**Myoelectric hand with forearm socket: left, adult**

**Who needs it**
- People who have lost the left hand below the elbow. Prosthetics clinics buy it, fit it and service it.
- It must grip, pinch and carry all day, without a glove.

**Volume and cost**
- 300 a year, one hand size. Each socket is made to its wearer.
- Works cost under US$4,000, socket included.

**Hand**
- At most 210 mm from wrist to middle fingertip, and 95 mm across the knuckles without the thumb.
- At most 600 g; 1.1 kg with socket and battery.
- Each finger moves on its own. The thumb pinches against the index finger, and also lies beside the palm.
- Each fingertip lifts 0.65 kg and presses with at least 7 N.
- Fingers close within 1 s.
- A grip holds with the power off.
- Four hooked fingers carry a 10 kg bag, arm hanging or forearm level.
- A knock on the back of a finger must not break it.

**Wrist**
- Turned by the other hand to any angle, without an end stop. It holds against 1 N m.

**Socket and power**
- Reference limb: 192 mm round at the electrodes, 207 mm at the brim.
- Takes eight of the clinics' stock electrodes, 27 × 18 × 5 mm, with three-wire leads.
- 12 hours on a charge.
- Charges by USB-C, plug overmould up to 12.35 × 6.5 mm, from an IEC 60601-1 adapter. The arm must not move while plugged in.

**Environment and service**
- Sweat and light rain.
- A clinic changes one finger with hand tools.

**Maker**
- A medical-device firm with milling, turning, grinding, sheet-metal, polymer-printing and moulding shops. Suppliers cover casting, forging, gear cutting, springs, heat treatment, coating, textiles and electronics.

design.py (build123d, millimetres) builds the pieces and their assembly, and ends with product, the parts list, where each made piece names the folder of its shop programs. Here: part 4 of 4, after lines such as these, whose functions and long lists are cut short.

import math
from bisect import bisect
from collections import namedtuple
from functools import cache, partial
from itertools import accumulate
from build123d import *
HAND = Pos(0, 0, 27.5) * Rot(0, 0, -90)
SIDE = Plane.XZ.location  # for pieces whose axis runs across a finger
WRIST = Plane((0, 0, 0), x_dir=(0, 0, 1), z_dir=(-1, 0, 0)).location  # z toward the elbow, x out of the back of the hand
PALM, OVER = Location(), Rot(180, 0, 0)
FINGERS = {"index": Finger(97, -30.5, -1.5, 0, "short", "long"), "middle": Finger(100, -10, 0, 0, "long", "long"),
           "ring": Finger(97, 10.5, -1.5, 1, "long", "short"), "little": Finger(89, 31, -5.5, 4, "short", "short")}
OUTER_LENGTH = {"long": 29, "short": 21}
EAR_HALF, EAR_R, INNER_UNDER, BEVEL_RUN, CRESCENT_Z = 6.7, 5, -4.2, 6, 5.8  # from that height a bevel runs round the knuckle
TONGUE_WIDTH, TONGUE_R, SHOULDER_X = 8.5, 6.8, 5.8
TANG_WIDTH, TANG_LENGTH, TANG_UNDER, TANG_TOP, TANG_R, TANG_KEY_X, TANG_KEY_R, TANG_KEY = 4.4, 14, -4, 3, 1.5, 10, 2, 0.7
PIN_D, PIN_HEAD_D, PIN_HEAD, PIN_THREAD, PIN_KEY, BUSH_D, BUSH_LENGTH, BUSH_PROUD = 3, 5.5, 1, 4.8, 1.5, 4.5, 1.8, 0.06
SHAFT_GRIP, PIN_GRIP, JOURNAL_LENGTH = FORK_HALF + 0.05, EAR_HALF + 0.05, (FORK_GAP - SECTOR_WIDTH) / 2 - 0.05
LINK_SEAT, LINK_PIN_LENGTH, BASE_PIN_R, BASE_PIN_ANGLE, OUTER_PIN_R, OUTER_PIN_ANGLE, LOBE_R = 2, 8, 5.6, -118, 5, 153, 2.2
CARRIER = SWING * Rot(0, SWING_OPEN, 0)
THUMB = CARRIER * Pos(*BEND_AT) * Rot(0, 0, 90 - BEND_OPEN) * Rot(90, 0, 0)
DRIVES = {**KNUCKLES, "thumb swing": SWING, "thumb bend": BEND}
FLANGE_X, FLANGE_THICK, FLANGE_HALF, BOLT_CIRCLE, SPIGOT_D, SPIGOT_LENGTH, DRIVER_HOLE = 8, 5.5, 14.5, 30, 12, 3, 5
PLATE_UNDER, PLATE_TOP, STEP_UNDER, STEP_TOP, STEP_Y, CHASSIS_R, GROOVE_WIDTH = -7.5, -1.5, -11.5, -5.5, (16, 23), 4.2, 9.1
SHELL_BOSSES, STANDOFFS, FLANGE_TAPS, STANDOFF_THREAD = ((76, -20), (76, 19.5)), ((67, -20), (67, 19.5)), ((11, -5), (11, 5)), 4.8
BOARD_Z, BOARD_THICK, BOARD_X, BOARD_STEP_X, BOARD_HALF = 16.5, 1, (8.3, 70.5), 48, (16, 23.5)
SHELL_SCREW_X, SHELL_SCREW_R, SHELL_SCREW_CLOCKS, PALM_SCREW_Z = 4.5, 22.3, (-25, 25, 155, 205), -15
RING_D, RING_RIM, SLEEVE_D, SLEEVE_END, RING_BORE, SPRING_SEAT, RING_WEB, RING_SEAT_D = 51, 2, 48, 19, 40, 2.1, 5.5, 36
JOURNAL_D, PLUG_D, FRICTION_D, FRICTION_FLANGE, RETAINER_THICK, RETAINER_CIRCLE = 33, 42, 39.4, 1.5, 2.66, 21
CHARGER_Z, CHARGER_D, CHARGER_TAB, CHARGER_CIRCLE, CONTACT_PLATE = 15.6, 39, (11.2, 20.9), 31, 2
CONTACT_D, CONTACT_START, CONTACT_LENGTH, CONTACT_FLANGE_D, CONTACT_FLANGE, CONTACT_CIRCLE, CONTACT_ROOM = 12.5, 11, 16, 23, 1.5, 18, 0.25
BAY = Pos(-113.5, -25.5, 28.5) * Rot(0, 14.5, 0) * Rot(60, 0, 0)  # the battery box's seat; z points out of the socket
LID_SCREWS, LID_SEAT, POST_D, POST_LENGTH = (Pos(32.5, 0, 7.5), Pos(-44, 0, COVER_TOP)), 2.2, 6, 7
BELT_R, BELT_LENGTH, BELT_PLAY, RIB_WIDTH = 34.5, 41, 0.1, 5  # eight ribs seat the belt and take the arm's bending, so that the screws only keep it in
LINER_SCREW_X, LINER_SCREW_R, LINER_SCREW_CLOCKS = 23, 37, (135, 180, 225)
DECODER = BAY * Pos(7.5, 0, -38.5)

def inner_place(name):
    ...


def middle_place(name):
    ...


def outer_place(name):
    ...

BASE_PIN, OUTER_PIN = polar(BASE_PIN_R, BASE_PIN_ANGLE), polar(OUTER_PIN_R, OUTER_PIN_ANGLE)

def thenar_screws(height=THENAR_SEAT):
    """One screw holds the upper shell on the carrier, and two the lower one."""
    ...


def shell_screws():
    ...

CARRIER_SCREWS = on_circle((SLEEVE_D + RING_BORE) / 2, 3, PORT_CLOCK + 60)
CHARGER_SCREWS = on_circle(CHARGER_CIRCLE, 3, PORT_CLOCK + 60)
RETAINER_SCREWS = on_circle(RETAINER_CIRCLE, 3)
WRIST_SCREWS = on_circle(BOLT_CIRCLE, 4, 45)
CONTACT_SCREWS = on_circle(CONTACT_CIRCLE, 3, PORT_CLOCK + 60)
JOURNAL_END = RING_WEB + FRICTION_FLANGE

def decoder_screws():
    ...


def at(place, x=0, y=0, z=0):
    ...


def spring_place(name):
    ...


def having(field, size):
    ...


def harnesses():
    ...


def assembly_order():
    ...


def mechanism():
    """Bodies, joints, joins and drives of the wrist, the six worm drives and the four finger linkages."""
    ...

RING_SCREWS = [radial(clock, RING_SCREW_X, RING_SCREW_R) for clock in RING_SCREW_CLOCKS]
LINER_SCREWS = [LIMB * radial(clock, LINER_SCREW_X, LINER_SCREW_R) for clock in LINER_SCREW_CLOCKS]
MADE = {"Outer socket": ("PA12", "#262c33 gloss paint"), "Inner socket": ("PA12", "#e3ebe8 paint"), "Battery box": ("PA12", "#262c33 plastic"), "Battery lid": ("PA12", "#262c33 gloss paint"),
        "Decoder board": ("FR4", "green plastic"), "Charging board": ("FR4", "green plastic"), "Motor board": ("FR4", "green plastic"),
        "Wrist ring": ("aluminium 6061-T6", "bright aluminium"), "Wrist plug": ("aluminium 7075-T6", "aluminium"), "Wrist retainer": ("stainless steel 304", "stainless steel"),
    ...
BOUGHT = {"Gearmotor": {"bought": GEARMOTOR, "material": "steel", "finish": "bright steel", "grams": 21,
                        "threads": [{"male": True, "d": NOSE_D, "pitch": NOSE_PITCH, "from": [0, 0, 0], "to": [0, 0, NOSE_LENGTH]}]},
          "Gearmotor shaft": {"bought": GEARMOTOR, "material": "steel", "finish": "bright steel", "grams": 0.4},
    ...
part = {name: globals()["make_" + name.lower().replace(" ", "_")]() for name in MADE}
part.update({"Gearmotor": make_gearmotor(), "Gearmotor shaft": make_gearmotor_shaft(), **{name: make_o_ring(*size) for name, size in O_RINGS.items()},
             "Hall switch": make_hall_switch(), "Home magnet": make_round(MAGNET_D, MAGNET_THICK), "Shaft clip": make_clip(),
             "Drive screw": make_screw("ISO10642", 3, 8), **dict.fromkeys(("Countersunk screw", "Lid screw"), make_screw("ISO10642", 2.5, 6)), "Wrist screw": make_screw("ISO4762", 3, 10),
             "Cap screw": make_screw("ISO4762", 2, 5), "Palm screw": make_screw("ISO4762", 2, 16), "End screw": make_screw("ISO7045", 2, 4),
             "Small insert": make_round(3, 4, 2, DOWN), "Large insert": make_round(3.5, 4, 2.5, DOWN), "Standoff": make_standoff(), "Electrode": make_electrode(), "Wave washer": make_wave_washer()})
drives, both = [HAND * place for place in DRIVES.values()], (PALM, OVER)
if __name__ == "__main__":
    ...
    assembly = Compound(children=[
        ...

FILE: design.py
        *[HAND * inner_place(name) * Pos(0, 0, INNER_UNDER) * part["Long finger pad"] for name in having("inner", "long")],  # Long finger pad
        *[HAND * inner_place(name) * Pos(0, 0, INNER_UNDER) * part["Short finger pad"] for name in having("inner", "short")],  # Short finger pad
        *[HAND * outer_place(name) * Pos(OUTER_LENGTH[f.outer], 0, 0) * part["Fingertip"] for name, f in FINGERS.items()],  # Fingertip
        *[HAND * middle_place(name) * SIDE * part["Middle pin"] for name in FINGERS],  # Middle pin
        *[HAND * middle_place(name) * SIDE * Pos(0, 0, PIN_GRIP) * part["End screw"] for name in FINGERS],  # End screw
        *[HAND * CARRIER * place * part["End screw"] for place in thenar_screws()],  # End screw
        *[HAND * middle_place(name) * SIDE * end * Pos(0, 0, -TONGUE_WIDTH / 2 - BUSH_PROUD) * part["Middle bush"] for name in FINGERS for end in both],  # Middle bush
        *[HAND * spring_place(name) * part["Return spring"] for name in FINGERS],  # Return spring
        *[place * SIDE * Pos(*BASE_PIN, -LINK_PIN_LENGTH / 2) * part["Link pin"] for place in drives],  # Link pin
        *[HAND * outer_place(name) * SIDE * Pos(*OUTER_PIN, -LINK_PIN_LENGTH / 2) * part["Link pin"] for name in FINGERS],  # Link pin
        HAND * CARRIER * part["Thumb carrier"],  # Thumb carrier-1
        HAND * THUMB * part["Thumb body"],  # Thumb body-1
        HAND * THUMB * part["Thumb cover"],  # Thumb cover-1
        HAND * THUMB * part["Thumb knuckle"],  # Thumb knuckle-1
        HAND * CARRIER * part["Upper thenar shell"],  # Upper thenar shell-1
        HAND * CARRIER * part["Lower thenar shell"],  # Lower thenar shell-1
        *[HAND * WRIST * Pos(x, y, -FLANGE_X - FLANGE_THICK) * OVER * part["Wrist screw"] for x, y in WRIST_SCREWS],  # Wrist screw
        *[HAND * Pos(x, y, PALM_SCREW_Z) * OVER * part["Palm screw"] for x, y in SHELL_BOSSES],  # Palm screw
        *[HAND * place * part["Cap screw"] for place in shell_screws()],  # Cap screw
        *[HAND * Pos(x, y, BOARD_Z + BOARD_THICK) * part["Cap screw"] for x, y in STANDOFFS + FLANGE_TAPS],  # Cap screw
        *[HAND * WRIST * Pos(x, y, CHARGER_Z - BOARD_THICK) * OVER * part["Cap screw"] for x, y in CHARGER_SCREWS],  # Cap screw
        *[HAND * WRIST * Pos(x, y, SLEEVE_END + CONTACT_PLATE) * part["Cap screw"] for x, y in CARRIER_SCREWS],  # Cap screw
        *[HAND * DECODER * Pos(x, y, BOARD_THICK) * part["Cap screw"] for x, y in decoder_screws()],  # Cap screw
        *[HAND * WRIST * Pos(x, y, SLEEVE_END + CONTACT_PLATE + CONTACT_FLANGE) * part["Cap screw"] for x, y in CONTACT_SCREWS],  # Cap screw
        *[HAND * WRIST * Pos(x, y, JOURNAL_END + RETAINER_THICK) * part["Countersunk screw"] for x, y in RETAINER_SCREWS],  # Countersunk screw
        *[HAND * place * part["Countersunk screw"] for place in RING_SCREWS],  # Countersunk screw
        *[HAND * place * part["Countersunk screw"] for place in LINER_SCREWS],  # Countersunk screw
        *[HAND * BAY * place * part["Lid screw"] for place in LID_SCREWS],  # Lid screw
        *[HAND * Pos(x, y, PLATE_TOP) * OVER * part["Small insert"] for x, y in SHELL_BOSSES],  # Small insert
        *[HAND * WRIST * Pos(x, y, CHARGER_Z) * OVER * part["Small insert"] for x, y in CHARGER_SCREWS],  # Small insert
        *[HAND * DECODER * Pos(x, y) * part["Small insert"] for x, y in decoder_screws()],  # Small insert
        *[HAND * WRIST * Pos(x, y, SLEEVE_END + CONTACT_PLATE) * part["Small insert"] for x, y in CONTACT_SCREWS],  # Small insert
        *[HAND * BAY * place * Pos(0, 0, -LID_SEAT) * part["Large insert"] for place in LID_SCREWS],  # Large insert
        *[HAND * place * Pos(0, 0, BELT_R - LINER_SCREW_R) * part["Large insert"] for place in LINER_SCREWS],  # Large insert
    ])
    product = {
        "name": "Bionic prosthetic hand with forearm socket",
        "yearly": 300,  # an estimate, for left hands of this size
        "pieces": {**{name: {"folder": name.lower().replace(" ", "_"), "material": material, "finish": finish, **({"flexible": True} if name == "Return spring" else {})}
                      for name, (material, finish) in MADE.items()}, **BOUGHT},
        **mechanism(),
        "harnesses": harnesses(),
        "order": assembly_order(),
        "tools": [{"on": f"Fingertip-{n}", "at": at(outer_place(name), OUTER_LENGTH[f.outer] + TANG_LENGTH, 0, -9), "payload_kg": 0.65} for n, (name, f) in enumerate(FINGERS.items(), 1)]
                 + [{"on": "Thumb cover-1", "at": at(THUMB, 73, 0, -7.5), "payload_kg": 0.65}],
        "show": [{"move": dict(zip((*DRIVES, "wrist"), angles)), "seconds": seconds} for *angles, seconds in (
            (20, 0, 0, 0, 0, 0, 0, 0.35), (0, 20, 0, 0, 0, 0, 0, 0.35), (0, 0, 20, 0, 0, 0, 0, 0.35), (0, 0, 0, 20, 0, 0, 0, 0.35), (0, 0, 0, 0, 72, 0, -90, 1.2),
            (41, 0, 0, 0, 72, 9, -90, 0.7), (0, 0, 0, 0, 20, 0, -90, 0.9), (75, 75, 75, 75, 20, 0, -90, 1.2), (75, 75, 75, 75, 20, 26, -90, 0.5), (0, 0, 0, 0, 0, 0, 0, 1.2))],
        "spec": {"grams": 980, "volts": 7.4, "run_hours": 12},  # 530 g for the hand, and an estimate of 450 g for the socket
        "stands": False,
        "mounted": ["Inner socket-1"],  # the wearer's limb holds it
    }
